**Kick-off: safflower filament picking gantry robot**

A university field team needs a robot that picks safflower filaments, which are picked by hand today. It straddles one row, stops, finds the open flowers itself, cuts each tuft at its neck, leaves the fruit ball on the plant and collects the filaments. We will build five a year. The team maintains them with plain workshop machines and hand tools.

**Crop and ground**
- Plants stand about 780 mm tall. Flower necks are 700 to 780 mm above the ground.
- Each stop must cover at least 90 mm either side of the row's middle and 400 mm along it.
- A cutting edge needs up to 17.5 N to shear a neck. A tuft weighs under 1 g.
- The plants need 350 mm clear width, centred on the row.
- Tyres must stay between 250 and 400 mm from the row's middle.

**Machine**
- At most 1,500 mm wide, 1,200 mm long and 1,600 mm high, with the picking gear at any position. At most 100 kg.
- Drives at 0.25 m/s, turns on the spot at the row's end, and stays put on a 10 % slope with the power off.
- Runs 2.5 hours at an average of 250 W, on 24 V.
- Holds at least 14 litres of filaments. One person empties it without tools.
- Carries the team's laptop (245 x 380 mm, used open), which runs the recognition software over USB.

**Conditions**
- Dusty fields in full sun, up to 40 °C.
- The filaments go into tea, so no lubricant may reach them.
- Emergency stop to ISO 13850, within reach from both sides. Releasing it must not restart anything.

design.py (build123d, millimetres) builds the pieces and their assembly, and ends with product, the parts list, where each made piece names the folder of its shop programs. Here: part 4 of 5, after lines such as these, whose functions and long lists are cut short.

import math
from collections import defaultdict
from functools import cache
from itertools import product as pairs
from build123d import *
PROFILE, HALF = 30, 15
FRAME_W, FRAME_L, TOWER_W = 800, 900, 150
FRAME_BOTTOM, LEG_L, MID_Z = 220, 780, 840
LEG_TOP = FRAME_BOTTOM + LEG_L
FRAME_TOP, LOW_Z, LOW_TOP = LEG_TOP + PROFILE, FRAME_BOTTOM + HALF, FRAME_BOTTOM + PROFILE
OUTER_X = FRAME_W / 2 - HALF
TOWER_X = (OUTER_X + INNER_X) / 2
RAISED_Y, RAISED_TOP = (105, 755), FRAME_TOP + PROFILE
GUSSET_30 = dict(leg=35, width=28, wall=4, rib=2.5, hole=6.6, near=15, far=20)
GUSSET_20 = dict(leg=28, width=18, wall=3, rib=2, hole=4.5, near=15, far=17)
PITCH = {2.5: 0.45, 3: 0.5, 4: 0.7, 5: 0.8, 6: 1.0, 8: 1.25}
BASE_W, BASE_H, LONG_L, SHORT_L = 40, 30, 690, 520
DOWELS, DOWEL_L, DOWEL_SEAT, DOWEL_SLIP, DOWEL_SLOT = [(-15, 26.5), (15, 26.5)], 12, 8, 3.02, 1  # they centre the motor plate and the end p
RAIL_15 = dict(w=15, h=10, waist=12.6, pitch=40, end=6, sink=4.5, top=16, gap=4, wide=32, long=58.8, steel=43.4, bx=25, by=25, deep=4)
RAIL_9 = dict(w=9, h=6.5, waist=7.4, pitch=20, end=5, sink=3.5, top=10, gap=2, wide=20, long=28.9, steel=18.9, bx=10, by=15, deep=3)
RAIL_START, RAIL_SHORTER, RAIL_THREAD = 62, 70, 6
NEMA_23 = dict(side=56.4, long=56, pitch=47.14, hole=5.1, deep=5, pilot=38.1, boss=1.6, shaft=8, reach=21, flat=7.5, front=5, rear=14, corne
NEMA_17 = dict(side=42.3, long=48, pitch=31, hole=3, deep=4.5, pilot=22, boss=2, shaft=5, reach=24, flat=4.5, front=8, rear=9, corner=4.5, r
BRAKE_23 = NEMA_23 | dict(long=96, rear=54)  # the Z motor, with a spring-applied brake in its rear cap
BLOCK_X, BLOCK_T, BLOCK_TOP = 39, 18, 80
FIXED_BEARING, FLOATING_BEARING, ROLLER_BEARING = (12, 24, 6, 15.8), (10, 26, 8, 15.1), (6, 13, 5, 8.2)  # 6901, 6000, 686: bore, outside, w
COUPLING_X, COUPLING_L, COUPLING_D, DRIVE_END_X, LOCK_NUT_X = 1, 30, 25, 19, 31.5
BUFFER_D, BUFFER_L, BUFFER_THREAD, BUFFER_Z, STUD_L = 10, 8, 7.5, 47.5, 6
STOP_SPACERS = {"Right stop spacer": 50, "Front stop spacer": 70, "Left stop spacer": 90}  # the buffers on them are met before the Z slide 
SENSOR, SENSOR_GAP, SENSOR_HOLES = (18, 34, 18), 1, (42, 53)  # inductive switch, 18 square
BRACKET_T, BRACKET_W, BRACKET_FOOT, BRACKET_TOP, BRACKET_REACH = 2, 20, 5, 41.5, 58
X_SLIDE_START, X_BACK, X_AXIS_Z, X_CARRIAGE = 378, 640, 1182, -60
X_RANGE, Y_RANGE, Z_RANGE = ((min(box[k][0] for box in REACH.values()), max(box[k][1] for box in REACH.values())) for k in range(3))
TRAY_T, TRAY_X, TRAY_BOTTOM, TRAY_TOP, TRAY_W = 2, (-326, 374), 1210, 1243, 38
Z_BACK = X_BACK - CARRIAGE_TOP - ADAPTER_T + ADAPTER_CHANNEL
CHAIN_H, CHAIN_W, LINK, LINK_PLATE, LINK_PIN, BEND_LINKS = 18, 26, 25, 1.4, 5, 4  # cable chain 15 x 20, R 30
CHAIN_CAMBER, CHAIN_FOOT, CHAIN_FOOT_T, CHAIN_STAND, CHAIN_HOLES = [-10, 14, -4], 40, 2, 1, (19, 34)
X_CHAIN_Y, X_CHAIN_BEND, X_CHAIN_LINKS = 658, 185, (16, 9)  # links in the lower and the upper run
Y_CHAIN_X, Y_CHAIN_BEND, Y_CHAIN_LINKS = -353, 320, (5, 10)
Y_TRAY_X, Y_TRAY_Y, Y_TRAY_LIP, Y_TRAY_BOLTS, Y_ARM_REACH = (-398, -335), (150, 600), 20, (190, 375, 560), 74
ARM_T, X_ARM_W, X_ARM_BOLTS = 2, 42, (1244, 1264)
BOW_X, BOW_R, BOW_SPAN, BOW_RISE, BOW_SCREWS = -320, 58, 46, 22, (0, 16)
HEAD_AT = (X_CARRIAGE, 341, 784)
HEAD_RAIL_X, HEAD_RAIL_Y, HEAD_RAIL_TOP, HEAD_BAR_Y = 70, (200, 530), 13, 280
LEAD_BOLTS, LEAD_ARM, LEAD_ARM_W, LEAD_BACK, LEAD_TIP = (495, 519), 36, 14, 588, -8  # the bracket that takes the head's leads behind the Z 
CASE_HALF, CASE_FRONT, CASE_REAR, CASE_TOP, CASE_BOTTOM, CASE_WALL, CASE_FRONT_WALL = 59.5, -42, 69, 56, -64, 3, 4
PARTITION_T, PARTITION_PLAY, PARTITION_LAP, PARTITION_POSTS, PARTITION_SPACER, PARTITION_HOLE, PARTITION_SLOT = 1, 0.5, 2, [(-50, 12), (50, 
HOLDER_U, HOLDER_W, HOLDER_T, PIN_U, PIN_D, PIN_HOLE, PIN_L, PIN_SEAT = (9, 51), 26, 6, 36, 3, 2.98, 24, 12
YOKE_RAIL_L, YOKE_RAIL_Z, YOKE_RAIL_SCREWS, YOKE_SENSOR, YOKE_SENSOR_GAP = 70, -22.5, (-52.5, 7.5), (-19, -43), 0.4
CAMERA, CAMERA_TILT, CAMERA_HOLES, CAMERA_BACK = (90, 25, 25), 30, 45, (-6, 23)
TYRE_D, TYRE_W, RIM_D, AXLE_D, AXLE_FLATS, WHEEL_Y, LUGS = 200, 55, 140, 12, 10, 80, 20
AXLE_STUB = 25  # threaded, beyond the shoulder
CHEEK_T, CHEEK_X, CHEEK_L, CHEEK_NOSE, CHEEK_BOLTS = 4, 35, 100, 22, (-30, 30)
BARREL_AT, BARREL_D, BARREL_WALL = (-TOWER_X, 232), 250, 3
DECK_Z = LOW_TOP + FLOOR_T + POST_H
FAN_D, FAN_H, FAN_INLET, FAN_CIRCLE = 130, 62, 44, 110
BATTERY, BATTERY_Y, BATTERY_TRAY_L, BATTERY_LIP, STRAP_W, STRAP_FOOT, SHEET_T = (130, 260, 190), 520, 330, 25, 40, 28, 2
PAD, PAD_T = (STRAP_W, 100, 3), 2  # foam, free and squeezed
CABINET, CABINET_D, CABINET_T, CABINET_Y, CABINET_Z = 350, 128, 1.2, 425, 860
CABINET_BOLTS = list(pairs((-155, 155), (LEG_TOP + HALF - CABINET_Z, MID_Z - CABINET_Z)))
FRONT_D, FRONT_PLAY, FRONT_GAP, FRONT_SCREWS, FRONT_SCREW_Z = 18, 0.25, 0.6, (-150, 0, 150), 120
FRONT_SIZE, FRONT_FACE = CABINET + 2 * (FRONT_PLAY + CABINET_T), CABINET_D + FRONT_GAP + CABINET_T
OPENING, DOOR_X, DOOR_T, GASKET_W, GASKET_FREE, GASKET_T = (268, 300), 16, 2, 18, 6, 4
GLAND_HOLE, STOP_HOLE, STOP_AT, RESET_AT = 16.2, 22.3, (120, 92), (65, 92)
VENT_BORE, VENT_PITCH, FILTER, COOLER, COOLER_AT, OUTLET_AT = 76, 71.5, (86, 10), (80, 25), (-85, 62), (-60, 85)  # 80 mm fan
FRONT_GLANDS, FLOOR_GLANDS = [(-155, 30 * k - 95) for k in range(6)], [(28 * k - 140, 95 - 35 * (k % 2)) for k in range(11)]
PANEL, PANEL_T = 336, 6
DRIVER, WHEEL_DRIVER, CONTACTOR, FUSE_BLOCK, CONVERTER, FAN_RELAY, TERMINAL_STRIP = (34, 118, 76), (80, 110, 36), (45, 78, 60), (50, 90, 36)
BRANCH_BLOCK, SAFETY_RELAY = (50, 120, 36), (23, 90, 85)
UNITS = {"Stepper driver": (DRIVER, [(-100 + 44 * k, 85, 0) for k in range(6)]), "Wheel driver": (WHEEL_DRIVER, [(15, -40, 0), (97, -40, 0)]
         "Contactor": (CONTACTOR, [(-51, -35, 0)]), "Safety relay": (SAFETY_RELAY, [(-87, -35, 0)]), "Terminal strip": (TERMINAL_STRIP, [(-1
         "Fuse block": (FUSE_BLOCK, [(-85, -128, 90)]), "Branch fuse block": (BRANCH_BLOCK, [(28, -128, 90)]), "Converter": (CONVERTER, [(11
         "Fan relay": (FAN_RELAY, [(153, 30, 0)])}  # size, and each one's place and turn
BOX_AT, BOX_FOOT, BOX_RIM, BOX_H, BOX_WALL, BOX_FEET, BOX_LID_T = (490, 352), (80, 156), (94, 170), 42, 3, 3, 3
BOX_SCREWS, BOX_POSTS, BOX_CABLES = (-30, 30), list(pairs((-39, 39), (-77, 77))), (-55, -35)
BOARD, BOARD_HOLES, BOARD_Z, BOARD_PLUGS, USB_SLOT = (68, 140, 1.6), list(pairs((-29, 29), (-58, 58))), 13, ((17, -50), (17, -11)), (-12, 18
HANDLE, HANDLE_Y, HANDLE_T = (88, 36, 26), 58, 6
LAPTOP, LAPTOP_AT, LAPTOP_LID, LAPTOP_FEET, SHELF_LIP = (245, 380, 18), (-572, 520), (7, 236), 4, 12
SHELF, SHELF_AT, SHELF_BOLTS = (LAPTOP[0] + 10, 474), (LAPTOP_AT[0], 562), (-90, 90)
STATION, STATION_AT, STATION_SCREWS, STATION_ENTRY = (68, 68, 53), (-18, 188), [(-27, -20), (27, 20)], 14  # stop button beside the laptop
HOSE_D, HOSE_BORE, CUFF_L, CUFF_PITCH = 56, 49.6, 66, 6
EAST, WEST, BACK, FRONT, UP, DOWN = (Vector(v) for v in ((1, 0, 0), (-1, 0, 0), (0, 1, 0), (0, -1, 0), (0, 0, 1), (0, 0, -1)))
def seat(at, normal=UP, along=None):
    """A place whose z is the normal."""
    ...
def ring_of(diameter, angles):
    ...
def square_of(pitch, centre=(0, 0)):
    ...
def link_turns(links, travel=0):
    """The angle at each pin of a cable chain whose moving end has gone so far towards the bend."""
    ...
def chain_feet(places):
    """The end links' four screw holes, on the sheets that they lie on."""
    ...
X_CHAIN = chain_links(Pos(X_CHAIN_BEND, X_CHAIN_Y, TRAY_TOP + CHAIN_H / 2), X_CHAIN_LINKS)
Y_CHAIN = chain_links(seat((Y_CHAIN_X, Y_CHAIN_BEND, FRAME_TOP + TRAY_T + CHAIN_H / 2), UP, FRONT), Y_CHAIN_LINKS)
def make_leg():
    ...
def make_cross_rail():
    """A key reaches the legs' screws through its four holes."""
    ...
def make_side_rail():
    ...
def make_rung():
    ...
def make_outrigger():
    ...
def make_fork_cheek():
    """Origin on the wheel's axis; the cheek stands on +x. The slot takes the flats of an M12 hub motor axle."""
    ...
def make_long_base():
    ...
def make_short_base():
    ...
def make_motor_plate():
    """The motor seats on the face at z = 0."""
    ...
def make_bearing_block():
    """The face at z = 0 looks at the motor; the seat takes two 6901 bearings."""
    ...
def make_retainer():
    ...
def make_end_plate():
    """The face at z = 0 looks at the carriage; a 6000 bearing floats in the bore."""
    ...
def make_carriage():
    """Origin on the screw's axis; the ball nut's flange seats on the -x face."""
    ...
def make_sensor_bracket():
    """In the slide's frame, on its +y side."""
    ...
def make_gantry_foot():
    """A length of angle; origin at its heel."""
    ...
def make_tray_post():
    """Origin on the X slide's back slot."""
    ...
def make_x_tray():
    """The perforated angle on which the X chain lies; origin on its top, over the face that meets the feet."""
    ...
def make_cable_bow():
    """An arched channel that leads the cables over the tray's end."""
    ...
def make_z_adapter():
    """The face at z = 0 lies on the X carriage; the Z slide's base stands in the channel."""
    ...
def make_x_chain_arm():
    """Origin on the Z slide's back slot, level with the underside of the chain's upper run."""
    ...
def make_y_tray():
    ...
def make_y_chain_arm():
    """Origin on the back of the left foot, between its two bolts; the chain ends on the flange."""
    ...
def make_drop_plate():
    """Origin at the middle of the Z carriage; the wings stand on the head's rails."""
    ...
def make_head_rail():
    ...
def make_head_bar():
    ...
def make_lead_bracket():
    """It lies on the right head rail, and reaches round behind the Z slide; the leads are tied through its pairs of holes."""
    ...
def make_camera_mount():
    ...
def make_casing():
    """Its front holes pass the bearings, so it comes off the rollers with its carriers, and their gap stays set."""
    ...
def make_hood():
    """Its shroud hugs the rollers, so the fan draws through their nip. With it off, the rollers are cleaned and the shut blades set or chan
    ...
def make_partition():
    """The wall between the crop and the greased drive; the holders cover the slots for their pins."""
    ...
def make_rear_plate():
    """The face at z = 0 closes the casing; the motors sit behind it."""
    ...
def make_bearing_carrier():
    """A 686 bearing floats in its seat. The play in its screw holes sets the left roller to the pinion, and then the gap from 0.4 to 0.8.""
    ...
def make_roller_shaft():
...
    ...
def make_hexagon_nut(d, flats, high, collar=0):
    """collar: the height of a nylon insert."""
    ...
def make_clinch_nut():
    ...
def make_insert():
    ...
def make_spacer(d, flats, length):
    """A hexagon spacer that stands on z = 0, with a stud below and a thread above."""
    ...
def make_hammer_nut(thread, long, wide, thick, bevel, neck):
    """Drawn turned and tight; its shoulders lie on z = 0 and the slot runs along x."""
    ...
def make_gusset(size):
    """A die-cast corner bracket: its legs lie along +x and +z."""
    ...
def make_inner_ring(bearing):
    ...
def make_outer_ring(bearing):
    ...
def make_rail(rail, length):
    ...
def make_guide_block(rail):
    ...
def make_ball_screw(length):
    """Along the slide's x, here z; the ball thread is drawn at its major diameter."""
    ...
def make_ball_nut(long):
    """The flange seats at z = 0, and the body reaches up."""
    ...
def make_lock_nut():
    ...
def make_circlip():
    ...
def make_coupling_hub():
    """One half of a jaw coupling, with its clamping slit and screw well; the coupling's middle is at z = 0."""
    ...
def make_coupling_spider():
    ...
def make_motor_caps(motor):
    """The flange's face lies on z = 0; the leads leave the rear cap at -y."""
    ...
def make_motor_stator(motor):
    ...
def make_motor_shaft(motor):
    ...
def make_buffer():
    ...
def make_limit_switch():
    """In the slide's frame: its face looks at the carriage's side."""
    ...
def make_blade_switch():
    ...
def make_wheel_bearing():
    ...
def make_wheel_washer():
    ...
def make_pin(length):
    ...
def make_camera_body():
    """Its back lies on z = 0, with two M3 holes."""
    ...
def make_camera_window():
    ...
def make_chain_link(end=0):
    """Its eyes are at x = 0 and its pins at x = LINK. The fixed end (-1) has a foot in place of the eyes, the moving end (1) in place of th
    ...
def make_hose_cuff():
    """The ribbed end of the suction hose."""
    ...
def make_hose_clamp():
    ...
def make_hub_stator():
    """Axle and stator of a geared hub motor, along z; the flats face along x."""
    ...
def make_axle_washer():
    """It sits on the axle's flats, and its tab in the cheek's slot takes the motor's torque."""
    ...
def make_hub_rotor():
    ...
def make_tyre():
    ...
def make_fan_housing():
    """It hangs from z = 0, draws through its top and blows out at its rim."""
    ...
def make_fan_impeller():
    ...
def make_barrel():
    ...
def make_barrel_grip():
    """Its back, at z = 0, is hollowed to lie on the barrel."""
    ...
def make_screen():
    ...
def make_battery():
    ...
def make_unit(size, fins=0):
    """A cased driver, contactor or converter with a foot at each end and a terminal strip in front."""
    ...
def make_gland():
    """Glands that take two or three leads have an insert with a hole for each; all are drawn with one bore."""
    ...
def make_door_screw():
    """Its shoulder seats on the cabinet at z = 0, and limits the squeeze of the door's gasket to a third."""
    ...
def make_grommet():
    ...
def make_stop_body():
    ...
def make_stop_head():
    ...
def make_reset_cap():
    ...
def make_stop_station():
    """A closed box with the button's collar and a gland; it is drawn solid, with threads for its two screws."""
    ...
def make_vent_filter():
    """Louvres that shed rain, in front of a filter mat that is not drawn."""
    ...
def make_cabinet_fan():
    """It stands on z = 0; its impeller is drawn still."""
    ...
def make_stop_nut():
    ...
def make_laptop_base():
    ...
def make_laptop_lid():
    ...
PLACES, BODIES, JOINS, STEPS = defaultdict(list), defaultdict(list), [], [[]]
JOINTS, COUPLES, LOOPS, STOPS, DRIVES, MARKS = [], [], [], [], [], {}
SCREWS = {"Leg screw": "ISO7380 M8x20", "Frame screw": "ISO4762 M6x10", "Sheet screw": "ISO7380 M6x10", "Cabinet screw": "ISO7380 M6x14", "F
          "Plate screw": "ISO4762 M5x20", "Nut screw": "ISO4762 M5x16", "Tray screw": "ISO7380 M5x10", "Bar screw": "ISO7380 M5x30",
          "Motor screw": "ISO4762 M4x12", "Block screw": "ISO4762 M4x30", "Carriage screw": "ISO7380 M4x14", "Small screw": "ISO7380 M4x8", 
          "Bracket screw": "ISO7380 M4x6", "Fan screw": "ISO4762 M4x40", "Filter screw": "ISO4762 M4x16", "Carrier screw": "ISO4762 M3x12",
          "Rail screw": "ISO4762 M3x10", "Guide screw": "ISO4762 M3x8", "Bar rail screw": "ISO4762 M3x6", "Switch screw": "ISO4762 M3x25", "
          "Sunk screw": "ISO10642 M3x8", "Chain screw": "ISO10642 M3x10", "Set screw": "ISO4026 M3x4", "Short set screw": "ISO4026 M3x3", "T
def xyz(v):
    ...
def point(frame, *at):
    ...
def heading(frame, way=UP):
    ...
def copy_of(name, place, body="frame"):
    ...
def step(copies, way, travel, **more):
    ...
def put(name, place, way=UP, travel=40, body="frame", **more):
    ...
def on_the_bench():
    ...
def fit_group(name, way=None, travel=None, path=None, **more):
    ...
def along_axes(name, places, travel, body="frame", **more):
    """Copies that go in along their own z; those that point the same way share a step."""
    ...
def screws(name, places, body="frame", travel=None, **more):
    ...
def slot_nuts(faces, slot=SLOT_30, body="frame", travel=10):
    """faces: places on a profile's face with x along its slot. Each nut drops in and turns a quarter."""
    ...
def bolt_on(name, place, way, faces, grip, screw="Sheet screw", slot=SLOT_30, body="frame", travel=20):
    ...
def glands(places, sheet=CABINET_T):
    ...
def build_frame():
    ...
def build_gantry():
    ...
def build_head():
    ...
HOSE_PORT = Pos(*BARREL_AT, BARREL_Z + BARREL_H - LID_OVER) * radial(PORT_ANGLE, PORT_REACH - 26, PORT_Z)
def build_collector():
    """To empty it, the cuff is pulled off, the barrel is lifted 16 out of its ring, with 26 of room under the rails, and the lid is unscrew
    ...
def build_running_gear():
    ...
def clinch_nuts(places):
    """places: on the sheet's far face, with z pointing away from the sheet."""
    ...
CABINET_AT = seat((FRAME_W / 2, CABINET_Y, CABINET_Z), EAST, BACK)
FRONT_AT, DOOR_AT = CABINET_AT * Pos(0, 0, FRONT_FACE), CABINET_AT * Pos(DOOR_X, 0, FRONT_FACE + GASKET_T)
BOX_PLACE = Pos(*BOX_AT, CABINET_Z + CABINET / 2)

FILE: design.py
def build_electrics():
    tray = Pos(TOWER_X, BATTERY_Y, LOW_TOP)
    faces = [tray * seat((x, y, 0), UP, BACK) for x, y in battery_bolts()]
    slot_nuts(faces)
    on_the_bench()
    put("Battery tray", tray)
    JOINS.extend([nut, "Battery tray-1", "press"] for nut in clinch_nuts([tray * seat((x, y, 0), DOWN) for x, y in strap_screws()]))
    fit_group("battery tray", UP, 20)
    screws("Sheet screw", [f * Pos(0, 0, SHEET_T) for f in faces])
    put("Battery", tray * Pos(0, 0, SHEET_T))
    on_the_bench()
    strap = put("Battery strap", tray * Pos(0, 0, SHEET_T))
    JOINS.append([put("Battery pad", tray * Pos(0, 0, SHEET_T + BATTERY[2] + PAD_T - PAD[2]), DOWN, 200), strap, "glue"])
    fit_group("battery strap", UP, 200)
    screws("Small screw", [tray * Pos(x, y, 2 * SHEET_T) for x, y in strap_screws()], travel=250)  # from above the battery

    def vent(place, screw, inside):
        """A filter on a sheet; its screws pass through so much on the inside."""
        put("Vent filter", place, heading(place), 20)
        screws(screw, [place * Pos(x, y, FILTER[1]) for x, y in square_of(VENT_PITCH)])
        along_axes("Vent nut", [place * seat((x, y, -inside), DOWN) for x, y in square_of(VENT_PITCH)], 5)

    faces = [CABINET_AT * Pos(x, y) for x, y in CABINET_BOLTS]
    slot_nuts(faces)
    on_the_bench()
    put("Cabinet", CABINET_AT)
    JOINS.extend([nut, "Cabinet-1", "press"] for nut in clinch_nuts([CABINET_AT * p * seat((0, 0, -CABINET_T), DOWN) for p in front_screws() + box_screws()]))
    on_the_bench()
    panel = CABINET_AT * Pos(0, 0, CABINET_T)
    put("Mounting plate", panel)
    for name, (size, places) in UNITS.items():
        step([copy_of(name, panel * Pos(0, 0, PANEL_T) * unit_place(*at)) for at in places], EAST, 20)
    screws("Unit screw", [panel * Pos(x, y, PANEL_T + 3) for x, y in panel_threads()])
    fit_group("mounting plate", EAST, 140)
    fit_group("cabinet", EAST, 30)
    screws("Cabinet screw", [f * Pos(0, 0, CABINET_T + PANEL_T) for f in faces])
    glands([CABINET_AT * p for p in floor_glands()])
    for name, part, at in (("Stop button", "head", STOP_AT), ("Reset button", "cap", RESET_AT)):
        button = CABINET_AT * rear_wall(at)
        step([copy_of(name, button), copy_of(f"{name} {part}", button)], BACK, 55)
        along_axes("Stop button nut", [button * seat((0, 0, -CABINET_T), DOWN)], 50)
    put("Cabinet fan", CABINET_AT * rear_wall(COOLER_AT) * seat((0, 0, -CABINET_T), DOWN, EAST), EAST, 120)
    vent(CABINET_AT * rear_wall(COOLER_AT), "Fan screw", CABINET_T + COOLER[1])
    door_seats = [FRONT_AT * Pos(DOOR_X + x, y) for x, y in door_screws()]
    on_the_bench()
    front = put("Cabinet front", FRONT_AT * Rot(Y=180))
    JOINS.extend([nut, front, "press"] for nut in clinch_nuts([p * seat((0, 0, -CABINET_T), DOWN) for p in door_seats]))
    glands([FRONT_AT * Pos(x, y) for x, y in FRONT_GLANDS])
    fit_group("cabinet front", EAST, 30)
    screws("Small screw", [CABINET_AT * p * Pos(0, 0, FRONT_PLAY + CABINET_T) for p in front_screws()])
    on_the_bench()
    door = put("Cabinet door", DOOR_AT)
    JOINS.append([put("Door gasket", DOOR_AT * Pos(0, 0, -GASKET_FREE), WEST, 25), door, "glue"])
    vent(DOOR_AT * Pos(*OUTLET_AT, DOOR_T), "Filter screw", DOOR_T)
    fit_group("door", EAST, 30)
    along_axes("Door screw", door_seats, 15)

    put("Control box", BOX_PLACE)
    screws("Motor screw", [BOX_PLACE * Pos(0, y, BOX_FEET + BOX_WALL) for y in BOX_SCREWS])
    JOINS.extend([grommet, "Control box-1", "snap"] for grommet in along_axes("Grommet", [BOX_PLACE * p for p in box_grommets()], 8))
    put("Motion board", BOX_PLACE * Pos(0, 0, BOARD_Z))
    screws("Tapping screw", [BOX_PLACE * Pos(x, y, BOARD_Z + BOARD[2]) for x, y in BOARD_HOLES])
    on_the_bench()
    put("Box lid", BOX_PLACE * Pos(0, 0, BOX_H))
    put("Box handle", BOX_PLACE * Pos(0, HANDLE_Y, BOX_H + BOX_LID_T))
    screws("Tapping screw", [BOX_PLACE * seat((x, y, BOX_H), DOWN) for x, y in handle_screws()])
    fit_group("box lid", UP, 20)
    screws("Tapping screw", [BOX_PLACE * Pos(x, y, BOX_H + BOX_LID_T) for x, y in BOX_POSTS])

    shelf = Pos(*SHELF_AT, MID_Z + HALF + PROFILE)
    bolt_on("Laptop shelf", shelf, UP, [shelf * Pos(x, y) for x, y in shelf_bolts()], SHEET_T)
    station = shelf * Pos(*STATION_AT, SHEET_T)
    step([copy_of("Stop station", station), copy_of("Stop station head", station * Pos(0, 0, STATION[2]))], UP, 30)
    screws("Small screw", [station * seat((x, y, -SHEET_T), DOWN) for x, y in STATION_SCREWS])
    step([copy_of(n, Pos(*LAPTOP_AT, station.position.Z)) for n in ("Laptop base", "Laptop lid")], UP, 30)
    JOINS.append(["Laptop base-1", "Laptop shelf-1", "rests"])
    slant = (UP + FRONT * 0.7).normalized()  # between the Y chain arm and the front raised rail
    bolt_on("Y tray", Pos(0, 0, FRAME_TOP), slant, [seat((-OUTER_X, y, FRAME_TOP), UP, BACK) for y in Y_TRAY_BOLTS], TRAY_T, travel=500)


CHAINS = {"x": dict(places=X_CHAIN, links=X_CHAIN_LINKS, way=1, back=X_RANGE[0], ends=("gantry", "saddle")),
          "y": dict(places=Y_CHAIN, links=Y_CHAIN_LINKS, way=-1, back=-Y_RANGE[1], ends=("frame", "gantry"))}


def link_bodies(axis):
    """The links that never leave the tray belong to it."""
    chain = CHAINS[axis]
    resting = math.floor(chain["links"][0] + chain["back"] / (2 * LINK))
    return [chain["ends"][0]] * resting + [f"{axis} chain link {k}" for k in range(resting, len(chain["places"]) - 1)] + [chain["ends"][1]]


def build_chains():
    for axis, chain in CHAINS.items():
        places, bodies, turns = chain["places"], link_bodies(axis), link_turns(chain["links"])
        for k, (place, body) in enumerate(zip(places, bodies)):
            name = "Chain fixed end" if k == 0 else "Chain moving end" if k == len(places) - 1 else "Chain link"
            STEPS[-1].append({"put": [copy_of(name, place, body)], "in_place": "opened"})  # the links snap together
            pin = {"at": xyz(place.position), "axis": xyz(heading(place, FRONT))}
            if body not in chain["ends"]:
                JOINTS.append({"name": body, "type": "hinge", "on": bodies[k - 1], "moves": body, **pin, "limp": True,
                               "range": [-turns[k] - 15 * (k >= len(places) - len(CHAIN_CAMBER)), 180 / BEND_LINKS - turns[k]]})
        LOOPS.append({"between": bodies[-2:], **pin})
        for feet, body, stand in zip(chain_feet(places), chain["ends"], (0, CHAIN_STAND)):
            screws("Chain screw", [p * Pos(0, 0, CHAIN_FOOT_T + stand) for p in feet], body)
            along_axes("Small nut", [p * seat((0, 0, -TRAY_T), DOWN) for p in feet], 7, body)


def chain_pose(axis, value):
    links = CHAINS[axis]["links"]
    turns = zip(link_bodies(axis), link_turns(links, CHAINS[axis]["way"] * value), link_turns(links)[:-len(CHAIN_CAMBER)])
    return {body: now - drawn for body, now, drawn in turns if body not in CHAINS[axis]["ends"]}


def show(*moves):
    now, steps = defaultdict(float), []
    for seconds, goal in moves:
        count = max(1, *(round(abs(goal.get(axis, now[axis]) - now[axis]) / (2 * LINK)) for axis in CHAINS))
        for k in range(1, count + 1):
            pose = {joint: now[joint] + (value - now[joint]) * k / count for joint, value in goal.items()}
            for axis in CHAINS:
                pose |= chain_pose(axis, pose.get(axis, now[axis]))
            steps.append({"move": pose, "seconds": round(seconds / count, 2), "steady": count > 1})
        now.update(goal)
    return steps


def copies(name, piece):
    return [place * piece for place in PLACES[name]]


def made(name, material, finish, **more):
    return {name: {"folder": name.lower().replace(" ", "_"), "material": material, "finish": finish, **more}}


def bought(name, sold_as, material=None, finish=None, grams=None, **more):
    return {name: {"bought": sold_as, **{k: v for k, v in (("material", material), ("finish", finish), ("grams", grams)) if v}, **more}}


def thread(d, start, end, male=False, pitch=None):
    return {"male": male, "d": d, "pitch": pitch or PITCH[d], "from": xyz(start), "to": xyz(end)}


def threads_at(d, places, depth):
    return [thread(d, p.position, point(p, 0, 0, -depth)) for p in places]


# ======== Cables. Motor and supply cables have all their cores in one sheath; their keyed plugs and ties are not drawn
CABLES, MOTOR_LEAD, SWITCH_LEAD, USB_LEAD, TRUNK, LANE = [], 4.5, 3, 4, 8, 4.6
WHEEL_LEAD, BATTERY_LEAD, WIDE_LANE, WIDE_BEND = 7, 7, 7.5, 24  # 3 x 1 mm2 with 2 brake and 5 Hall cores; 10 mm2
TRUNK_CORE, TRUNK_CORES, PLUG_PITCH, SHEATH_END = 1.2, (12, 16), 2.5, 10  # cores of 0.14 mm2 in JST XH plugs


def cable(d, *stretches, finish="black rubber"):
    CABLES.append({"d": d, "finish": finish, "through": [p for stretch in stretches for p in stretch]})


def run(body, *corners, bend=16):
    """Straight runs with rounded corners; on a short run, one bend goes over into the next."""
    line = [Vector(c) for c in corners]
    cuts = [0, *(min(bend, (corner - before).length / 2, (after - corner).length / 2) for before, corner, after in zip(line, line[1:], line[2:])), 0]
    points = []
    for a, b, lead, tail in zip(line, line[1:], cuts, cuts[1:]):
        way = (b - a).normalized()
        ends = [a + way * lead, b - way * tail]
        if (ends[1] - ends[0]).length < bend and lead + tail:
            ends = [(ends[0] * tail + ends[1] * lead) / (lead + tail)]
        points += [[body, xyz(p), xyz(way)] for p in ends]
    return points


def hang(body, *points):
    """A free curve through all but the first and the last point, which only steer it."""
    line = [Vector(p) for p in points]
    return [[body, xyz(p), xyz((after - before).normalized())] for before, p, after in zip(line, line[1:], line[2:])]


def lane(k, flip=1, pitch=LANE):
    """The place of one of nine cables in a bundle; no two share a place, whichever axis the bundle follows."""
    across, up = divmod(k, 3)
    return Vector(across - 1, (across + up) % 3 - 1, flip * (up - 1)) * pitch


def bundle(body, shift, *corners):
    return run(body, *(Vector(c) + shift for c in corners))


def through_chain(axis, across, up):
    """From the moving end back to the fixed end, through every second link."""
    links = list(zip(CHAINS[axis]["places"], link_bodies(axis)))
    return [[body, xyz(point(place, LINK / 2, across, up)), xyz(heading(place, WEST))] for place, body in links[::-2]]


def terminal(name, number=0, share=0.0):
    """A place on a unit's terminals; share runs from -1 to 1 along them."""
    (w, l, h), places = UNITS[name]
    return point(CABINET_AT * unit_place(*places[number]), -w / 4, share * (l / 2 - 19), CABINET_T + PANEL_T + h)


def in_front(at, level):
    return Vector(FRAME_W / 2 + level, at.Y, at.Z)


def in_gland(k, count):
    return Vector(*ring_of(5.2 * (count > 1), [360 * k / count])[0])


def floor_way(gland, k, count, end):
    """Up through a gland in the cabinet's floor to a terminal."""
    at = point(CABINET_AT * floor_glands()[gland], *in_gland(k, count))
    level = 100 + 5 * ((gland + k) % 4)
    return [at + DOWN * (140 - 8 * gland + 5 * k), at + UP * 35, in_front(at + UP * 70, level), in_front(end, level), end]


def front_way(gland, end):
    at = point(FRONT_AT, *FRONT_GLANDS[gland])
    return run("frame", at + EAST * 26, in_front(at, 98), in_front(end, 98), end, bend=14)


def down_to(way, start):
    """From well behind the cabinet, under its floor, to a gland."""
    return run("frame", start, (start.X, start.Y, way[0].Z), (start.X, way[0].Y, way[0].Z), *way)


def lead_of(name, number, motor):
    place = PLACES[name + " caps"][number]
    start = point(place, 0, -motor["side"] / 2 - motor["socket"], motor["rear"] / 2 - motor["long"])
    return start, start + heading(place, FRONT) * 20


def switch_lead(number, way):
    place = PLACES["Limit switch"][number]
    start = point(place, way * SENSOR[0] / 2, SENSOR_HOLES[1] + 2, BRACKET_TOP + SENSOR[2] / 2)
    return start, start + heading(place, EAST) * way * 18


def lay_gantry_cables():
    """From the head, the Z slide and the X slide through the chains to the cabinet and the laptop."""
    head, chain_y, chain_z = Vector(HEAD_AT), X_CHAIN_Y, X_CHAIN[-1].position.Z
    riser, beside = Y_CHAIN[-1].position + BACK * 60, X_CARRIAGE + 33
    by_slide = lambda *points: [Vector(X_CARRIAGE + x, y, z) for x, y, z in points]
    camera = point(PLACES["Camera body"][0], CAMERA[0] / 2, 0, 8)
    roller, blade, sensor = lead_of("Head motor", 0, NEMA_17), lead_of("Head motor", 1, NEMA_17), head + Vector(YOKE_SENSOR[0], CASE_REAR + 20, YOKE_SENSOR[1])
    z_motor, x_motor, z_switch = lead_of("Brake motor", 0, NEMA_23), lead_of("Slide motor", 2, NEMA_23), switch_lead(5, -1)  # Z's lead leaves below the brake
    x_switch = lambda lead, drop: [*lead, (lead[1].X, X_BACK + 26, lead[1].Z), (lead[1].X, X_BACK + 26, X_AXIS_Z - drop), (riser.X + 45, X_BACK + 26, X_AXIS_Z - drop)]
    under_rail = by_slide((68, camera.Y, camera.Z), (54, 294.5, camera.Z + 6), (54, 294.5, 768), (75, 294.5, 768), (75, 440, 772), (54, 472, 765))
    loads = [("head", MOTOR_LEAD, [*roller, *by_slide((50, roller[1].Y, roller[1].Z))], (8, 0, 2, terminal("Stepper driver", 4, -0.6))),
             ("head", MOTOR_LEAD, [*blade, *by_slide((50, blade[1].Y + 12, blade[1].Z))], (8, 1, 2, terminal("Stepper driver", 5, -0.6))),
             ("head", SWITCH_LEAD, [sensor, sensor + BACK * 16, *by_slide((52, sensor.Y + 16, sensor.Z))], (9, 0, 4, terminal("Terminal strip", 0, -1))),
             ("head", USB_LEAD, [camera, *under_rail], None),
             ("saddle", MOTOR_LEAD, [*z_motor, (z_motor[1].X, Z_BACK + 28, z_motor[1].Z)], (7, 0, 2, terminal("Stepper driver", 3, -0.6))),
             ("saddle", SWITCH_LEAD, [*z_switch, (z_switch[1].X, Z_BACK - 12, z_switch[1].Z + 20)], (9, 1, 4, terminal("Terminal strip", 0, -0.88))),
             ("gantry", MOTOR_LEAD, [x_motor[0], (x_motor[0].X, X_BACK + 26, X_AXIS_Z), (riser.X + 45, X_BACK + 26, X_AXIS_Z)], (7, 1, 2, terminal("Stepper driver", 2, -0.6))),
             ("gantry", SWITCH_LEAD, x_switch(switch_lead(3, 1), 5), (9, 2, 4, terminal("Terminal strip", 0, -0.76))),
             ("gantry", SWITCH_LEAD, x_switch(switch_lead(4, 1), 9), (9, 3, 4, terminal("Terminal strip", 0, -0.64)))]
    for k, (body, d, start, end) in enumerate(loads):
        shift, flipped, way = lane(k), lane(k, -1), []
        to_chain = [(beside, Z_BACK + 28, chain_z + 6), (X_CARRIAGE - 50, Z_BACK + 28, chain_z + 6), (X_CARRIAGE - 50, chain_y, chain_z), (X_CARRIAGE - 24, chain_y, chain_z)]
        if body == "head":  # over the lead bracket, in a loop behind the Z slide, and up side by side, tied in the slide's slot
            level, turn, flat = head.Z + HEAD_RAIL_TOP + ARM_T + 7.5, LEAD_BACK - LEAD_ARM_W / 2, Z_BACK - 20 + LANE * k
            way += run(body, *start, *(p + shift for p in by_slide((54, 473, 780), (54, 473, level), (58, turn, level), (LEAD_TIP - 14, turn, level), (LEAD_TIP - 14, turn - 12, level - 32))))
            way += hang("saddle", *by_slide((LEAD_TIP - 14, turn - 12, level - 32), (2, flat + 16, 750), (22.5, flat, 785), (22.5, flat, 900)))
            way += run("saddle", *by_slide((22.5, flat, 900), (22.5, flat, 1165), (33, flat, 1205), (33, flat, 1255)), *(Vector(p) + shift for p in ((beside, Z_BACK - 16, chain_z + 6), *to_chain)))
        elif body == "saddle":
            way += run(body, *start, *(Vector(p) + shift for p in to_chain[k == 4:]))
        if body == "gantry":
            way += run(body, *start, *(Vector(p) + flipped for p in ((riser.X + 20, X_BACK + 26, 1208), (riser.X, riser.Y, 1208), riser, riser + FRONT * 22)))
        else:
            way += through_chain("x", shift.Y, -shift.Z)
            way += hang("gantry", *(Vector(x, chain_y, z) + flipped for x, z in ((BOW_X + 120, TRAY_TOP + 9), (BOW_X + 62, TRAY_TOP + 9), (BOW_X, TRAY_TOP + BOW_RISE), (BOW_X - 52, TRAY_TOP - 2), (BOW_X - 52, TRAY_TOP - 60))))
            way += bundle("gantry", flipped, (riser.X, riser.Y, X_AXIS_Z), riser, riser + FRONT * 22)
        way += through_chain("y", flipped.X, -flipped.Z)
        tray, rail, beyond = Y_CHAIN[0].position + BACK * 30, RAISED_Y[1], RAISED_Y[1] + 60
        if end:  # over the rear raised rail and behind it, out of the head's way
            over = [(tray.X, rail - 75, tray.Z), (tray.X, rail - 35, RAISED_TOP + 8), (tray.X, beyond, RAISED_TOP + 8), (tray.X + 55, beyond, tray.Z)]
            way += bundle("frame", shift, tray, *over, (FRAME_W / 2 + 12, beyond, tray.Z), (FRAME_W / 2 + 12, beyond, 900))
            way += down_to(floor_way(*end), Vector(FRAME_W / 2 + 12, beyond, 800) + shift)
        else:
            way += run("frame", tray + shift, (tray.X + shift.X, 660, tray.Z + shift.Z), (-425, 680, tray.Z), (-425, rail - 4, LAPTOP_PORTS), *laptop_port(-470, 1))
        cable(d, way)


LAPTOP_PORTS = MID_Z + HALF + PROFILE + SHEET_T + LAPTOP_FEET + LAPTOP[2] - 7


def laptop_port(x, side):
    y = LAPTOP_AT[1] + side * LAPTOP[1] / 2
    return [(x, y + side * 41, LAPTOP_PORTS), (x, y, LAPTOP_PORTS)]


def lay_front_cables():
    """The Y slides' leads hang across the cabinet's near wall to its front."""
    behind, near, outside = RAISED_Y[0] + HALF + 2.5, CABINET_Y - CABINET / 2, FRAME_W / 2 + FRONT_FACE + 45
    entry = lambda k, out: point(FRONT_AT, *FRONT_GLANDS[k], out)
    to_front = lambda k, *points: hang("frame", *points, (outside - 6, near - 12, entry(k, 0).Z + 22), entry(k, 46) + FRONT * 5, entry(k, 5))
    left, right = (lead_of("Slide motor", k, NEMA_23)[0] for k in (0, 1))
    gap = lambda at, z: [at, (at.X, at.Y, FRAME_TOP + 8), (at.X + 22, 55, FRAME_TOP + 4), (at.X + 45, 70, LEG_TOP + 15), (at.X + 45, behind + 14, LEG_TOP + 15), (at.X + 70, behind, z)]
    cable(MOTOR_LEAD, run("frame", *gap(left, 1034), (395, behind, 1034)), to_front(0, (395, behind, 1040), (411, 190, 1008), (434, 225, 943), (480, 228, 886), (538, 232, 843)),
          front_way(0, terminal("Stepper driver", 0, -0.6)))
    cable(MOTOR_LEAD, run("frame", *gap(right, 1049), (385, behind + 30, 1049)), to_front(1, (385, behind, 1060), (427, 215, 1040), (448, 230, 965), (475, 232, 906), (532, 236, 876)),
          front_way(1, terminal("Stepper driver", 1, -0.6)))
    home, square, limit = switch_lead(0, -1), switch_lead(1, 1), switch_lead(2, -1)
    cable(MOTOR_LEAD, run("frame", *home, (home[1].X, home[1].Y, 1068), (home[1].X, behind + 70, 1068), (home[1].X, behind + 40, 1039), (home[1].X, behind, 1039), (395, behind, 1039)),
          to_front(2, (395, behind, 1045), (409, 205, 1020), (443, 243, 964), (506, 243, 906), (548, 243, 868)), front_way(2, terminal("Terminal strip", 0, -0.4)), finish="#e06a20 rubber")
    cable(MOTOR_LEAD, run("frame", limit[0], limit[0] + BACK * 4), to_front(3, limit[0], (345, 252, 1108), (378, 240, 1088), (413, 236, 1065), (447, 236, 1013), (494, 236, 933), (541, 238, 884)),
          front_way(3, terminal("Terminal strip", 0, -0.25)))
    corner = Vector(FRAME_W / 2 + 24, RAISED_Y[1] + 72, FRAME_TOP + 10)
    cable(SWITCH_LEAD, run("frame", square[0], (square[0].X, corner.Y, square[0].Z), (300, corner.Y, 1075), corner, corner + DOWN * 200),
          down_to(floor_way(10, 0, 2, terminal("Terminal strip", 0, -0.52)), corner + DOWN * 240))
    plug = point(BOX_PLACE, USB_SLOT[0], -BOARD[1] / 2, USB_SLOT[3])
    cable(USB_LEAD, run("frame", *laptop_port(-470, -1)[::-1], (-425, behind, LAPTOP_PORTS), (-425, behind, 1044), (425, behind, 1044), (plug.X, plug.Y - 50, plug.Z), plug))
    for k, grommet in enumerate(PLACES["Grommet"]):  # the motion board's two trunks, each tied behind its grommet
        hole = grommet.position
        cable(TRUNK, run("frame", point(grommet, 0, 0, -SHEATH_END), point(grommet, 0, 0, 6)),
              hang("frame", hole, (576, hole.Y, 1040), (600 - 10 * k, hole.Y - 12, 975), entry(4 + k, 58 - 6 * k) + UP * 12, entry(4 + k, 5)), front_way(4 + k, terminal("Terminal strip", 0, 0.25 * k)))


def lay_chassis_cables():
    outer, rear = FRAME_W / 2 + 14, FRAME_L + 14
    over_the_top = [(-outer, rear, LOW_Z), (-OUTER_X, rear, LOW_Z + 70), (-OUTER_X, rear, LEG_TOP + HALF), (OUTER_X, rear, LEG_TOP + HALF), (OUTER_X, rear, 740), (outer + 18, rear, 690), (outer + 18, rear - 80, 640)]
    axle = lambda side, y: [*((side * (TOWER_X + CHEEK_X + AXLE_STUB + out), y, TYRE_D / 2) for out in (0, 2 * WIDE_BEND)), (side * outer, y, LOW_Z - 8 * (y > WHEEL_Y))]
    fan, port, station = Vector(*BARREL_AT, DECK_Z - FAN_H), laptop_port(-500, 1)[::-1], point(PLACES["Stop station"][0], STATION[0] / 2 + 22, 0, STATION_ENTRY)
    left = [(WHEEL_LEAD, axle(-1, WHEEL_Y), over_the_top, (4, 0, 1, terminal("Wheel driver", 0, -0.9))),
            (WHEEL_LEAD, axle(-1, FRAME_L - WHEEL_Y), over_the_top, (5, 0, 1, terminal("Wheel driver", 0, -0.5))),
            (MOTOR_LEAD, [fan, (*BARREL_AT, FRAME_BOTTOM - 20), (-outer, BARREL_AT[1], FRAME_BOTTOM - 20), (-outer, BARREL_AT[1] + 60, LOW_Z - 8)], over_the_top, (6, 0, 2, terminal("Fan relay", 0, -1))),
            (MOTOR_LEAD, [*port, (port[1][0], rear, LAPTOP_PORTS), (-OUTER_X, rear, LAPTOP_PORTS)], over_the_top[2:], (6, 1, 2, terminal("Converter", 0, -0.8))),
            (SWITCH_LEAD, [station, station + EAST * 24, (station.X + 24, rear, LAPTOP_PORTS + 5), (-OUTER_X, rear, LAPTOP_PORTS + 5)], over_the_top[2:], (10, 1, 2, terminal("Safety relay", 0, -0.2)))]
    for k, (d, start, corners, end) in enumerate(left):
        way = floor_way(*end)
        cable(d, run("frame", *start, *(Vector(p) + lane(k, pitch=WIDE_LANE) for p in corners), (way[0].X, rear - 180, way[0].Z), *way, bend=WIDE_BEND))
    for k, y in enumerate((WHEEL_Y, FRAME_L - WHEEL_Y)):
        way = floor_way(2 + k, 0, 1, terminal("Wheel driver", 1, -0.9 + 0.4 * k))
        cable(WHEEL_LEAD, run("frame", *axle(1, y), (outer, way[0].Y, axle(1, y)[-1][2]), (outer, way[0].Y, way[0].Z - 60), *way, bend=WIDE_BEND))
    for k, finish in enumerate(("red rubber", "black rubber")):  # battery plus and minus
        post, way = Vector(TOWER_X + 84 * k - 42, BATTERY_Y - 95, LOW_TOP + SHEET_T + BATTERY[2] + 10), floor_way(k, 0, 1, terminal("Fuse block", 0, 1 - 0.4 * k))
        cable(BATTERY_LEAD, run("frame", post, post + UP * 60, (outer, way[0].Y, 510), *way, bend=WIDE_BEND), finish=finish)


def lay_cabinet_wires():
    def wire(start, end, level, d=MOTOR_LEAD, finish="red rubber"):
        cable(d, run("frame", start, in_front(start, level), in_front(end, level), end, bend=max(10, 3 * d)), finish=finish)

    wire(terminal("Fuse block", 0, -1), terminal("Contactor", 0, -1), 95, BATTERY_LEAD)
    wire(terminal("Contactor", 0, 1), terminal("Branch fuse block", 0, 0.75), 100, BATTERY_LEAD)
    wire(terminal("Fuse block", 0, -0.7), terminal("Branch fuse block", 0, 1), 75, BATTERY_LEAD, "black rubber")
    wire(terminal("Fuse block", 0, -0.4), terminal("Converter", 0, 0.8), 84)
    for k, finish in enumerate(("red rubber", "black rubber")):  # the cabinet's fan, plus and minus
        wire(terminal("Fuse block", 0, -0.2 - 0.35 * k), point(CABINET_AT * rear_wall(COOLER_AT), 8 * k, COOLER[0] / 2, -COOLER[1] / 2), 122 - 4 * k, SWITCH_LEAD, finish)
    wire(terminal("Fuse block", 0, 0), terminal("Safety relay", 0, -1), 106, SWITCH_LEAD)
    wire(terminal("Fuse block", 0, 0.2), terminal("Terminal strip", 0, 0.45), 62, SWITCH_LEAD)
    wire(terminal("Branch fuse block", 0, 0.55), terminal("Terminal strip", 0, -0.12), 110, SWITCH_LEAD)
    wire(terminal("Safety relay", 0, -0.6), terminal("Contactor", 0, 0), 108, SWITCH_LEAD, "yellow rubber")
    fed = [("Stepper driver", k) for k in range(6)] + [("Wheel driver", 0), ("Wheel driver", 1), ("Fan relay", 0)]
    for k, (name, number) in enumerate(fed):  # power from a fuse of its own, and signals from the motion board's trunks
        wire(terminal("Branch fuse block", 0, 0.4 - 0.17 * k), terminal(name, number, 0.1), 98 + 2.5 * k)
        wire(terminal("Terminal strip", 0, 0.6 + 0.05 * k), terminal(name, number, 0.9), 118 - 2.5 * k, SWITCH_LEAD, "grey rubber")
    for k, (name, side) in enumerate(pairs(("Stop button", "Reset button"), (DOWN, UP))):
        start, end = point(PLACES[name][0], 0, 0, -47) + side * 5, terminal("Safety relay", 0, 1 - 0.25 * k)
        cable(SWITCH_LEAD, run("frame", start, start + FRONT * 25, in_front(start + FRONT * 50, 122), in_front(end, 122), end), finish="yellow rubber")


def lay_hose():
    """A light PU suction hose with a wire helix, 0.9 m long, that hangs slack in every pose; between its cuffs it is drawn as a cable."""
    port, top = point(HOSE_PORT, 0, 0, CUFF_L), Vector(HEAD_AT) + UP * (CASE_TOP + CUFF_L)
    line = [port, (-270, 490, 722), (-235, 615, 650), (-165, 685, 665), (-120, 635, 765), (-114, 510, 862), (-116, 455, 915), (-85, 392, 950), top]  # its loop behind the head
    cable(HOSE_D - 2, [["lid", xyz(port), xyz(heading(HOSE_PORT))]], hang("frame", *line[:5]), hang("head", *line[3:]), [["head", xyz(top), xyz(DOWN)]], finish=HOSE_BEIGE)


def lay_trunk_cores():
    """Each trunk's sheath ends behind its grommet, and the cores fan out to the board's plug."""
    for grommet, plug, count in zip(PLACES["Grommet"], BOARD_PLUGS, TRUNK_CORES):
        for k in range(count):
            pin = point(BOX_PLACE, *plug, BOARD_Z + 11) + BACK * PLUG_PITCH * (k - (count - 1) / 2)
            end, bare = (point(grommet, *(TRUNK_CORE * (row - 1.5) for row in divmod(k, 4)), -SHEATH_END - beyond) for beyond in (0, 8))
            cable(TRUNK_CORE, run("frame", pin, (pin.X, pin.Y, bare.Z), bare, end, bend=3 * TRUNK_CORE), finish="grey rubber")


def lay_cables():
    for lay in (lay_gantry_cables, lay_front_cables, lay_chassis_cables, lay_cabinet_wires, lay_hose, lay_trunk_cores):
        lay()

PROFILE_ALLOY, PLATE_ALLOY, SHEET_ALLOY, STAINLESS = "aluminium 6063-T6", "aluminium 6061-T6", "aluminium 5052-H32", "stainless steel 304"
FORK_STEEL, CABINET_STEEL, GEAR_STEEL, SHAFT_STEEL, BLADE_STEEL = "mild steel S235", "steel DC01", "stainless steel 303", "stainless steel 303", "stainless steel 420"
BLACK, CABINET_GREY, HOSE_BEIGE = "black anodised aluminium", "#8f9ca3 paint", "#d6c8aa plastic"
GUIDE_15, GUIDE_9 = "profile rail and carriage miniature 15, long, 6.37 kN", "profile rail and carriage miniature 9, standard, 70 long, 1.86 kN"
SEALED_6901, SEALED_6000, SEALED_623 = "sealed ball bearing 6901-2RS, 12 x 24 x 6", "sealed ball bearing 6000-2RS, 10 x 26 x 8", "sealed ball bearing 623-2RS, 3 x 10 x 4"
LONG_SCREW, SHORT_SCREW = "ball screw and nut 16 x 10, thread 639 long, 10.8 kN", "ball screw and nut 16 x 5, thread 469 long, 13.5 kN"
SLIDE_MOTOR, HEAD_MOTOR = "hybrid stepper motor, 57 mm flange, 1.2 N m, 2.8 A", "hybrid stepper motor, 42 mm flange, 0.59 N m, 2 A"
BRAKE_MOTOR = f"{SLIDE_MOTOR}, with spring-applied brake 1 N m, 24 V 6 W"
COUPLING, HUB_MOTOR = "jaw coupling 25 x 30, clamp hubs 8 x 8", "geared hub motor wheel 200 x 55, 24 V 100 W, 15 N m at 40 rpm, with Hall encoder and spring-applied brake 20 N m with hand release"
BLOWER, DEPTH_CAMERA = "brushless suction fan motor 24 V 120 W, 130 mm", "colour and depth camera 90 x 25 x 25, USB 5 V 2.5 W"
STOP_BUTTON, COMPUTER = "latching emergency stop switch for a 22 mm hole, two opening contacts, 24 V 6 A", "laptop computer 17 inch, 19 V 90 W"
CABLE_CHAIN = "cable chain 15 x 20, R 30, pitch 25, with end links"
STOP_STATION, RESET_BUTTON = "emergency stop station 68 x 68 with gland, latching switch with two opening contacts, 24 V 6 A", "push button switch for a 22 mm hole, one closing contact, 24 V 6 A"
DRUM = "wide-neck drum 17 l, 250 x 395, with screw neck, grip and G2 outlet in the floor"
LOCK_THREAD = [thread(FIXED_BEARING[0], (0, 0, LOCK_NUT_X), (0, 0, BLOCK_X + 1), True, 1)]


def block_threads(rail):
    return threads_at(3, [Pos(x * rail["bx"] / 2, y * rail["by"] / 2, rail["top"]) for x, y in pairs((-1, 1), (-1, 1))], rail["deep"])


def spacer_threads(d, length):
    return [thread(d, (0, 0, 0), (0, 0, -STUD_L), True), thread(d, (0, 0, length), (0, 0, length - STUD_L - 2))]


if __name__ == "__main__":
    for build in (build_frame, build_running_gear, build_collector, build_gantry, build_head, build_electrics, build_chains, lay_cables):
        build()
    assembly = Compound(children=[
        *copies("Leg", make_leg()),  # Leg
        *copies("Cross rail", make_cross_rail()),  # Cross rail
        *copies("Side rail", make_side_rail()),  # Side rail
        *copies("Rung", make_rung()),  # Rung
        *copies("Outrigger", make_outrigger()),  # Outrigger
        *copies("Fork cheek", make_fork_cheek()),  # Fork cheek
        *copies("Long base", make_long_base()),  # Long base
        *copies("Short base", make_short_base()),  # Short base
        *copies("Motor plate", make_motor_plate()),  # Motor plate
        *copies("Bearing block", make_bearing_block()),  # Bearing block
        *copies("Retainer", make_retainer()),  # Retainer
        *copies("End plate", make_end_plate()),  # End plate
        *copies("Carriage", make_carriage()),  # Carriage
        *copies("Sensor bracket", make_sensor_bracket()),  # Sensor bracket
        *copies("Gantry foot", make_gantry_foot()),  # Gantry foot
        *copies("Tray post", make_tray_post()),  # Tray post
        *copies("X tray", make_x_tray()),  # X tray
        *copies("Cable bow", make_cable_bow()),  # Cable bow
        *copies("Z adapter", make_z_adapter()),  # Z adapter
        *copies("X chain arm", make_x_chain_arm()),  # X chain arm
        *copies("Y tray", make_y_tray()),  # Y tray
        *copies("Y chain arm", make_y_chain_arm()),  # Y chain arm
        *copies("Drop plate", make_drop_plate()),  # Drop plate
        *copies("Head rail", make_head_rail()),  # Head rail
        *copies("Head bar", make_head_bar()),  # Head bar
        *copies("Lead bracket", make_lead_bracket()),  # Lead bracket
        *copies("Camera mount", make_camera_mount()),  # Camera mount
        *copies("Casing", make_casing()),  # Casing
        *copies("Hood", make_hood()),  # Hood
        *copies("Partition", make_partition()),  # Partition
        *copies("Rear plate", make_rear_plate()),  # Rear plate
        *copies("Bearing carrier", make_bearing_carrier()),  # Bearing carrier
        *copies("Roller shaft", make_roller_shaft()),  # Roller shaft
        *copies("Roller sleeve", make_roller_sleeve()),  # Roller sleeve
        *copies("Roller gear", make_roller_gear()),  # Roller gear
        *copies("Roller pinion", make_roller_pinion()),  # Roller pinion
        *copies("Rack pinion", make_rack_pinion()),  # Rack pinion
        *copies("Slide bar", make_slide_bar()),  # Slide bar
        *copies("Blade guide", make_blade_guide()),  # Blade guide
        *copies("Blade holder", make_blade_holder()),  # Blade holder
        *copies("Guide wheel", make_guide_wheel()),  # Guide wheel
        *copies("Blade", make_blade()),  # Blade
        *copies("Upper blade", make_upper_blade()),  # Upper blade
        *copies("Blade shim", make_blade_shim()),  # Blade shim
        *copies("Support plate", make_support_plate()),  # Support plate

        *copies("Collector floor", make_collector_floor()),  # Collector floor
        *copies("Deck post", make_deck_post()),  # Deck post
        *copies("Fan base", make_fan_base()),  # Fan base
        *copies("Fan deck", make_fan_deck()),  # Fan deck
        *copies("Barrel seal", make_barrel_seal()),  # Barrel seal
        *copies("Barrel lid", make_barrel_lid()),  # Barrel lid
        *copies("Lid gasket", make_lid_gasket()),  # Lid gasket
        *copies("Battery tray", make_battery_tray()),  # Battery tray
        *copies("Battery pad", make_battery_pad()),  # Battery pad
        *copies("Battery strap", make_battery_strap()),  # Battery strap
        *copies("Cabinet", make_cabinet()),  # Cabinet
        *copies("Cabinet front", make_cabinet_front()),  # Cabinet front
        *copies("Cabinet door", make_cabinet_door()),  # Cabinet door
        *copies("Door gasket", make_door_gasket()),  # Door gasket
        *copies("Mounting plate", make_mounting_plate()),  # Mounting plate
        *copies("Control box", make_control_box()),  # Control box
        *copies("Box lid", make_box_lid()),  # Box lid
        *copies("Box handle", make_box_handle()),  # Box handle
        *copies("Motion board", make_motion_board()),  # Motion board
        *copies("Laptop shelf", make_laptop_shelf()),  # Laptop shelf
        *copies("Gusset", make_gusset(GUSSET_30)),  # Gusset
        *copies("Small gusset", make_gusset(GUSSET_20)),  # Small gusset
        *copies("Hammer nut", make_hammer_nut(6, 16, 7.8, 4.2, 1.8, 1.6)),  # Hammer nut
        *copies("Small hammer nut", make_hammer_nut(4, 10, 5.8, 3.1, 1, 1.3)),  # Small hammer nut
        *copies("Long rail", make_rail(RAIL_15, LONG_L - RAIL_SHORTER)),  # Long rail
        *copies("Short rail", make_rail(RAIL_15, SHORT_L - RAIL_SHORTER)),  # Short rail
        *copies("Guide block", make_guide_block(RAIL_15)),  # Guide block
        *copies("Long ball screw", make_ball_screw(LONG_L)),  # Long ball screw
        *copies("Long ball nut", make_ball_nut(57)),  # Long ball nut
        *copies("Short ball screw", make_ball_screw(SHORT_L)),  # Short ball screw
        *copies("Short ball nut", make_ball_nut(50)),  # Short ball nut
        *copies("Fixed bearing inner ring", make_inner_ring(FIXED_BEARING)),  # Fixed bearing inner ring
        *copies("Fixed bearing outer ring", make_outer_ring(FIXED_BEARING)),  # Fixed bearing outer ring
        *copies("Floating bearing inner ring", make_inner_ring(FLOATING_BEARING)),  # Floating bearing inner ring
        *copies("Floating bearing outer ring", make_outer_ring(FLOATING_BEARING)),  # Floating bearing outer ring
        *copies("Roller bearing inner ring", make_inner_ring(ROLLER_BEARING)),  # Roller bearing inner ring
        *copies("Roller bearing outer ring", make_outer_ring(ROLLER_BEARING)),  # Roller bearing outer ring
        *copies("Lock nut", make_lock_nut()),  # Lock nut
        *copies("Circlip", make_circlip()),  # Circlip
        *copies("Coupling hub", make_coupling_hub()),  # Coupling hub
        *copies("Coupling spider", make_coupling_spider()),  # Coupling spider
        *copies("Slide motor caps", make_motor_caps(NEMA_23)),  # Slide motor caps
        *copies("Slide motor stator", make_motor_stator(NEMA_23)),  # Slide motor stator
        *copies("Slide motor shaft", make_motor_shaft(NEMA_23)),  # Slide motor shaft
        *copies("Brake motor caps", make_motor_caps(BRAKE_23)),  # Brake motor caps
        *copies("Brake motor stator", make_motor_stator(BRAKE_23)),  # Brake motor stator
        *copies("Brake motor shaft", make_motor_shaft(BRAKE_23)),  # Brake motor shaft
        *copies("Head motor caps", make_motor_caps(NEMA_17)),  # Head motor caps
        *copies("Head motor stator", make_motor_stator(NEMA_17)),  # Head motor stator
        *copies("Head motor shaft", make_motor_shaft(NEMA_17)),  # Head motor shaft
        *copies("Buffer", make_buffer()),  # Buffer
        *copies("Right stop spacer", make_spacer(4, 7, STOP_SPACERS["Right stop spacer"])),  # Right stop spacer
        *copies("Front stop spacer", make_spacer(4, 7, STOP_SPACERS["Front stop spacer"])),  # Front stop spacer
        *copies("Left stop spacer", make_spacer(4, 7, STOP_SPACERS["Left stop spacer"])),  # Left stop spacer
        *copies("Dowel", make_pin(DOWEL_L)),  # Dowel
        *copies("Limit switch", make_limit_switch()),  # Limit switch
        *copies("Blade switch", make_blade_switch()),  # Blade switch
        *copies("Bar rail", make_rail(RAIL_9, YOKE_RAIL_L)),  # Bar rail
        *copies("Bar guide block", make_guide_block(RAIL_9)),  # Bar guide block
        *copies("Wheel bearing", make_wheel_bearing()),  # Wheel bearing
        *copies("Wheel washer", make_wheel_washer()),  # Wheel washer
        *copies("Drive pin", make_pin(PIN_L)),  # Drive pin
        *copies("Wheel nut", make_hexagon_nut(3, 5.5, 2.4)),  # Wheel nut
        *copies("Insert", make_insert()),  # Insert
        *copies("Partition spacer", make_spacer(3, 5.5, PARTITION_SPACER)),  # Partition spacer
        *copies("Camera body", make_camera_body()),  # Camera body
        *copies("Camera window", make_camera_window()),  # Camera window
        *copies("Chain link", make_chain_link()),  # Chain link
        *copies("Chain fixed end", make_chain_link(-1)),  # Chain fixed end
        *copies("Chain moving end", make_chain_link(1)),  # Chain moving end
        *copies("Small nut", make_hexagon_nut(3, 5.5, 2.4, 1.6)),  # Small nut
        *copies("Hose cuff", make_hose_cuff()),  # Hose cuff
        *copies("Hose clamp", make_hose_clamp()),  # Hose clamp
        *copies("Hub stator", make_hub_stator()),  # Hub stator
        *copies("Hub rotor", make_hub_rotor()),  # Hub rotor
        *copies("Tyre", make_tyre()),  # Tyre
        *copies("Axle washer", make_axle_washer()),  # Axle washer
        *copies("Axle nut", make_hexagon_nut(AXLE_D, 18, 10.8, 3.6)),  # Axle nut
        *copies("Fan housing", make_fan_housing()),  # Fan housing
        *copies("Fan impeller", make_fan_impeller()),  # Fan impeller
        *copies("Barrel", make_barrel()),  # Barrel
        *copies("Barrel grip", make_barrel_grip()),  # Barrel grip
        *copies("Screen", make_screen()),  # Screen
        *copies("Battery", make_battery()),  # Battery
        *copies("Stepper driver", make_unit(DRIVER, 7)),  # Stepper driver
        *copies("Wheel driver", make_unit(WHEEL_DRIVER, 3)),  # Wheel driver
        *copies("Contactor", make_unit(CONTACTOR)),  # Contactor
        *copies("Fuse block", make_unit(FUSE_BLOCK)),  # Fuse block
        *copies("Branch fuse block", make_unit(BRANCH_BLOCK)),  # Branch fuse block
        *copies("Safety relay", make_unit(SAFETY_RELAY)),  # Safety relay
        *copies("Converter", make_unit(CONVERTER)),  # Converter
        *copies("Fan relay", make_unit(FAN_RELAY)),  # Fan relay
        *copies("Terminal strip", make_unit(TERMINAL_STRIP)),  # Terminal strip
        *copies("Cabinet fan", make_cabinet_fan()),  # Cabinet fan
        *copies("Vent filter", make_vent_filter()),  # Vent filter
        *copies("Vent nut", make_hexagon_nut(4, 7, 3.2)),  # Vent nut
        *copies("Gland", make_gland()),  # Gland
        *copies("Gland nut", make_hexagon_nut(16, 20, 5)),  # Gland nut
        *copies("Door screw", make_door_screw()),  # Door screw
        *copies("Grommet", make_grommet()),  # Grommet
        *copies("Clinch nut", make_clinch_nut()),  # Clinch nut
        *copies("Stop button", make_stop_body()),  # Stop button
        *copies("Stop button head", make_stop_head()),  # Stop button head
        *copies("Stop button nut", make_stop_nut()),  # Stop button nut
        *copies("Reset button", make_stop_body()),  # Reset button
        *copies("Reset button cap", make_reset_cap()),  # Reset button cap
        *copies("Stop station", make_stop_station()),  # Stop station
        *copies("Stop station head", make_stop_head()),  # Stop station head
        *copies("Laptop base", make_laptop_base()),  # Laptop base
        *copies("Laptop lid", make_laptop_lid()),  # Laptop lid
        *copies("Leg screw", make_screw(SCREWS["Leg screw"])),  # Leg screw
        *copies("Frame screw", make_screw(SCREWS["Frame screw"])),  # Frame screw
        *copies("Sheet screw", make_screw(SCREWS["Sheet screw"])),  # Sheet screw
        *copies("Cabinet screw", make_screw(SCREWS["Cabinet screw"])),  # Cabinet screw
        *copies("Foot bolt", make_screw(SCREWS["Foot bolt"])),  # Foot bolt
        *copies("Adapter screw", make_screw(SCREWS["Adapter screw"])),  # Adapter screw
        *copies("Plate screw", make_screw(SCREWS["Plate screw"])),  # Plate screw
        *copies("Nut screw", make_screw(SCREWS["Nut screw"])),  # Nut screw
        *copies("Tray screw", make_screw(SCREWS["Tray screw"])),  # Tray screw
        *copies("Bar screw", make_screw(SCREWS["Bar screw"])),  # Bar screw
        *copies("Motor screw", make_screw(SCREWS["Motor screw"])),  # Motor screw
        *copies("Block screw", make_screw(SCREWS["Block screw"])),  # Block screw
        *copies("Carriage screw", make_screw(SCREWS["Carriage screw"])),  # Carriage screw
        *copies("Small screw", make_screw(SCREWS["Small screw"])),  # Small screw
        *copies("Unit screw", make_screw(SCREWS["Unit screw"])),  # Unit screw
        *copies("Bracket screw", make_screw(SCREWS["Bracket screw"])),  # Bracket screw
        *copies("Fan screw", make_screw(SCREWS["Fan screw"])),  # Fan screw
        *copies("Filter screw", make_screw(SCREWS["Filter screw"])),  # Filter screw
        *copies("Carrier screw", make_screw(SCREWS["Carrier screw"])),  # Carrier screw
        *copies("Rail screw", make_screw(SCREWS["Rail screw"])),  # Rail screw
        *copies("Guide screw", make_screw(SCREWS["Guide screw"])),  # Guide screw
        *copies("Bar rail screw", make_screw(SCREWS["Bar rail screw"])),  # Bar rail screw
        *copies("Switch screw", make_screw(SCREWS["Switch screw"])),  # Switch screw
        *copies("Button screw", make_screw(SCREWS["Button screw"])),  # Button screw
        *copies("Wheel screw", make_screw(SCREWS["Wheel screw"])),  # Wheel screw
        *copies("Sunk screw", make_screw(SCREWS["Sunk screw"])),  # Sunk screw
        *copies("Chain screw", make_screw(SCREWS["Chain screw"])),  # Chain screw
        *copies("Set screw", make_screw(SCREWS["Set screw"])),  # Set screw
        *copies("Short set screw", make_screw(SCREWS["Short set screw"])),  # Short set screw
        *copies("Tapping screw", make_screw(SCREWS["Tapping screw"])),  # Tapping screw
    ])

    product = {
        "name": "Safflower filament picking gantry robot",
        "yearly": 5,
        "pieces": {
            **made("Leg", PROFILE_ALLOY, "aluminium"),
            **made("Cross rail", PROFILE_ALLOY, "aluminium"),
            **made("Side rail", PROFILE_ALLOY, "aluminium"),
            **made("Rung", PROFILE_ALLOY, "aluminium"),
            **made("Outrigger", PROFILE_ALLOY, "aluminium"),
            **made("Fork cheek", FORK_STEEL, "black paint"),
            **made("Long base", PROFILE_ALLOY, "aluminium"),
            **made("Short base", PROFILE_ALLOY, "aluminium"),
            **made("Motor plate", PLATE_ALLOY, BLACK),
            **made("Bearing block", PLATE_ALLOY, BLACK),
            **made("Retainer", STAINLESS, "stainless steel"),
            **made("End plate", PLATE_ALLOY, BLACK),
            **made("Carriage", PLATE_ALLOY, BLACK),
            **made("Sensor bracket", STAINLESS, "stainless steel"),
            **made("Gantry foot", PLATE_ALLOY, BLACK),
            **made("Tray post", PLATE_ALLOY, BLACK),
            **made("X tray", SHEET_ALLOY, "aluminium"),
            **made("Cable bow", "PA12", "black plastic"),
            **made("Z adapter", PLATE_ALLOY, BLACK),
            **made("X chain arm", SHEET_ALLOY, "aluminium"),
            **made("Y tray", SHEET_ALLOY, "aluminium"),
            **made("Y chain arm", SHEET_ALLOY, BLACK),
            **made("Drop plate", PLATE_ALLOY, BLACK),
            **made("Head rail", PROFILE_ALLOY, "aluminium"),
            **made("Head bar", PROFILE_ALLOY, "aluminium"),
            **made("Lead bracket", SHEET_ALLOY, "aluminium"),
            **made("Camera mount", "PA12", "black plastic"),
            **made("Casing", "PA12", "#30343c plastic"),
            **made("Hood", "PA12", "#30343c plastic"),
            **made("Partition", STAINLESS, "stainless steel"),
            **made("Rear plate", PLATE_ALLOY, "aluminium"),
            **made("Bearing carrier", PLATE_ALLOY, BLACK),
            **made("Roller shaft", SHAFT_STEEL, "stainless steel"),
            **made("Roller sleeve", "silicone", "#35939c plastic"),
            **made("Roller gear", GEAR_STEEL, "stainless steel"),
            **made("Roller pinion", GEAR_STEEL, "stainless steel"),
            **made("Rack pinion", GEAR_STEEL, "stainless steel"),
            **made("Slide bar", "phosphor bronze", "bronze"),
            **made("Blade guide", PLATE_ALLOY, "aluminium"),
            **made("Blade holder", PLATE_ALLOY, "blue anodised aluminium"),
            **made("Guide wheel", SHAFT_STEEL, "stainless steel"),
            **made("Blade", BLADE_STEEL, "ground steel"),
            **made("Upper blade", BLADE_STEEL, "ground steel"),
            **made("Blade shim", SHEET_ALLOY, "aluminium"),
            **made("Support plate", STAINLESS, "stainless steel"),
            **made("Collector floor", SHEET_ALLOY, "aluminium"),
            **made("Deck post", PLATE_ALLOY, "aluminium"),
            **made("Fan base", SHEET_ALLOY, "black paint"),
            **made("Fan deck", SHEET_ALLOY, "aluminium"),
            **made("Barrel seal", "foam", "black rubber"),
            **made("Barrel lid", "PA12", "#0f64b4 plastic"),
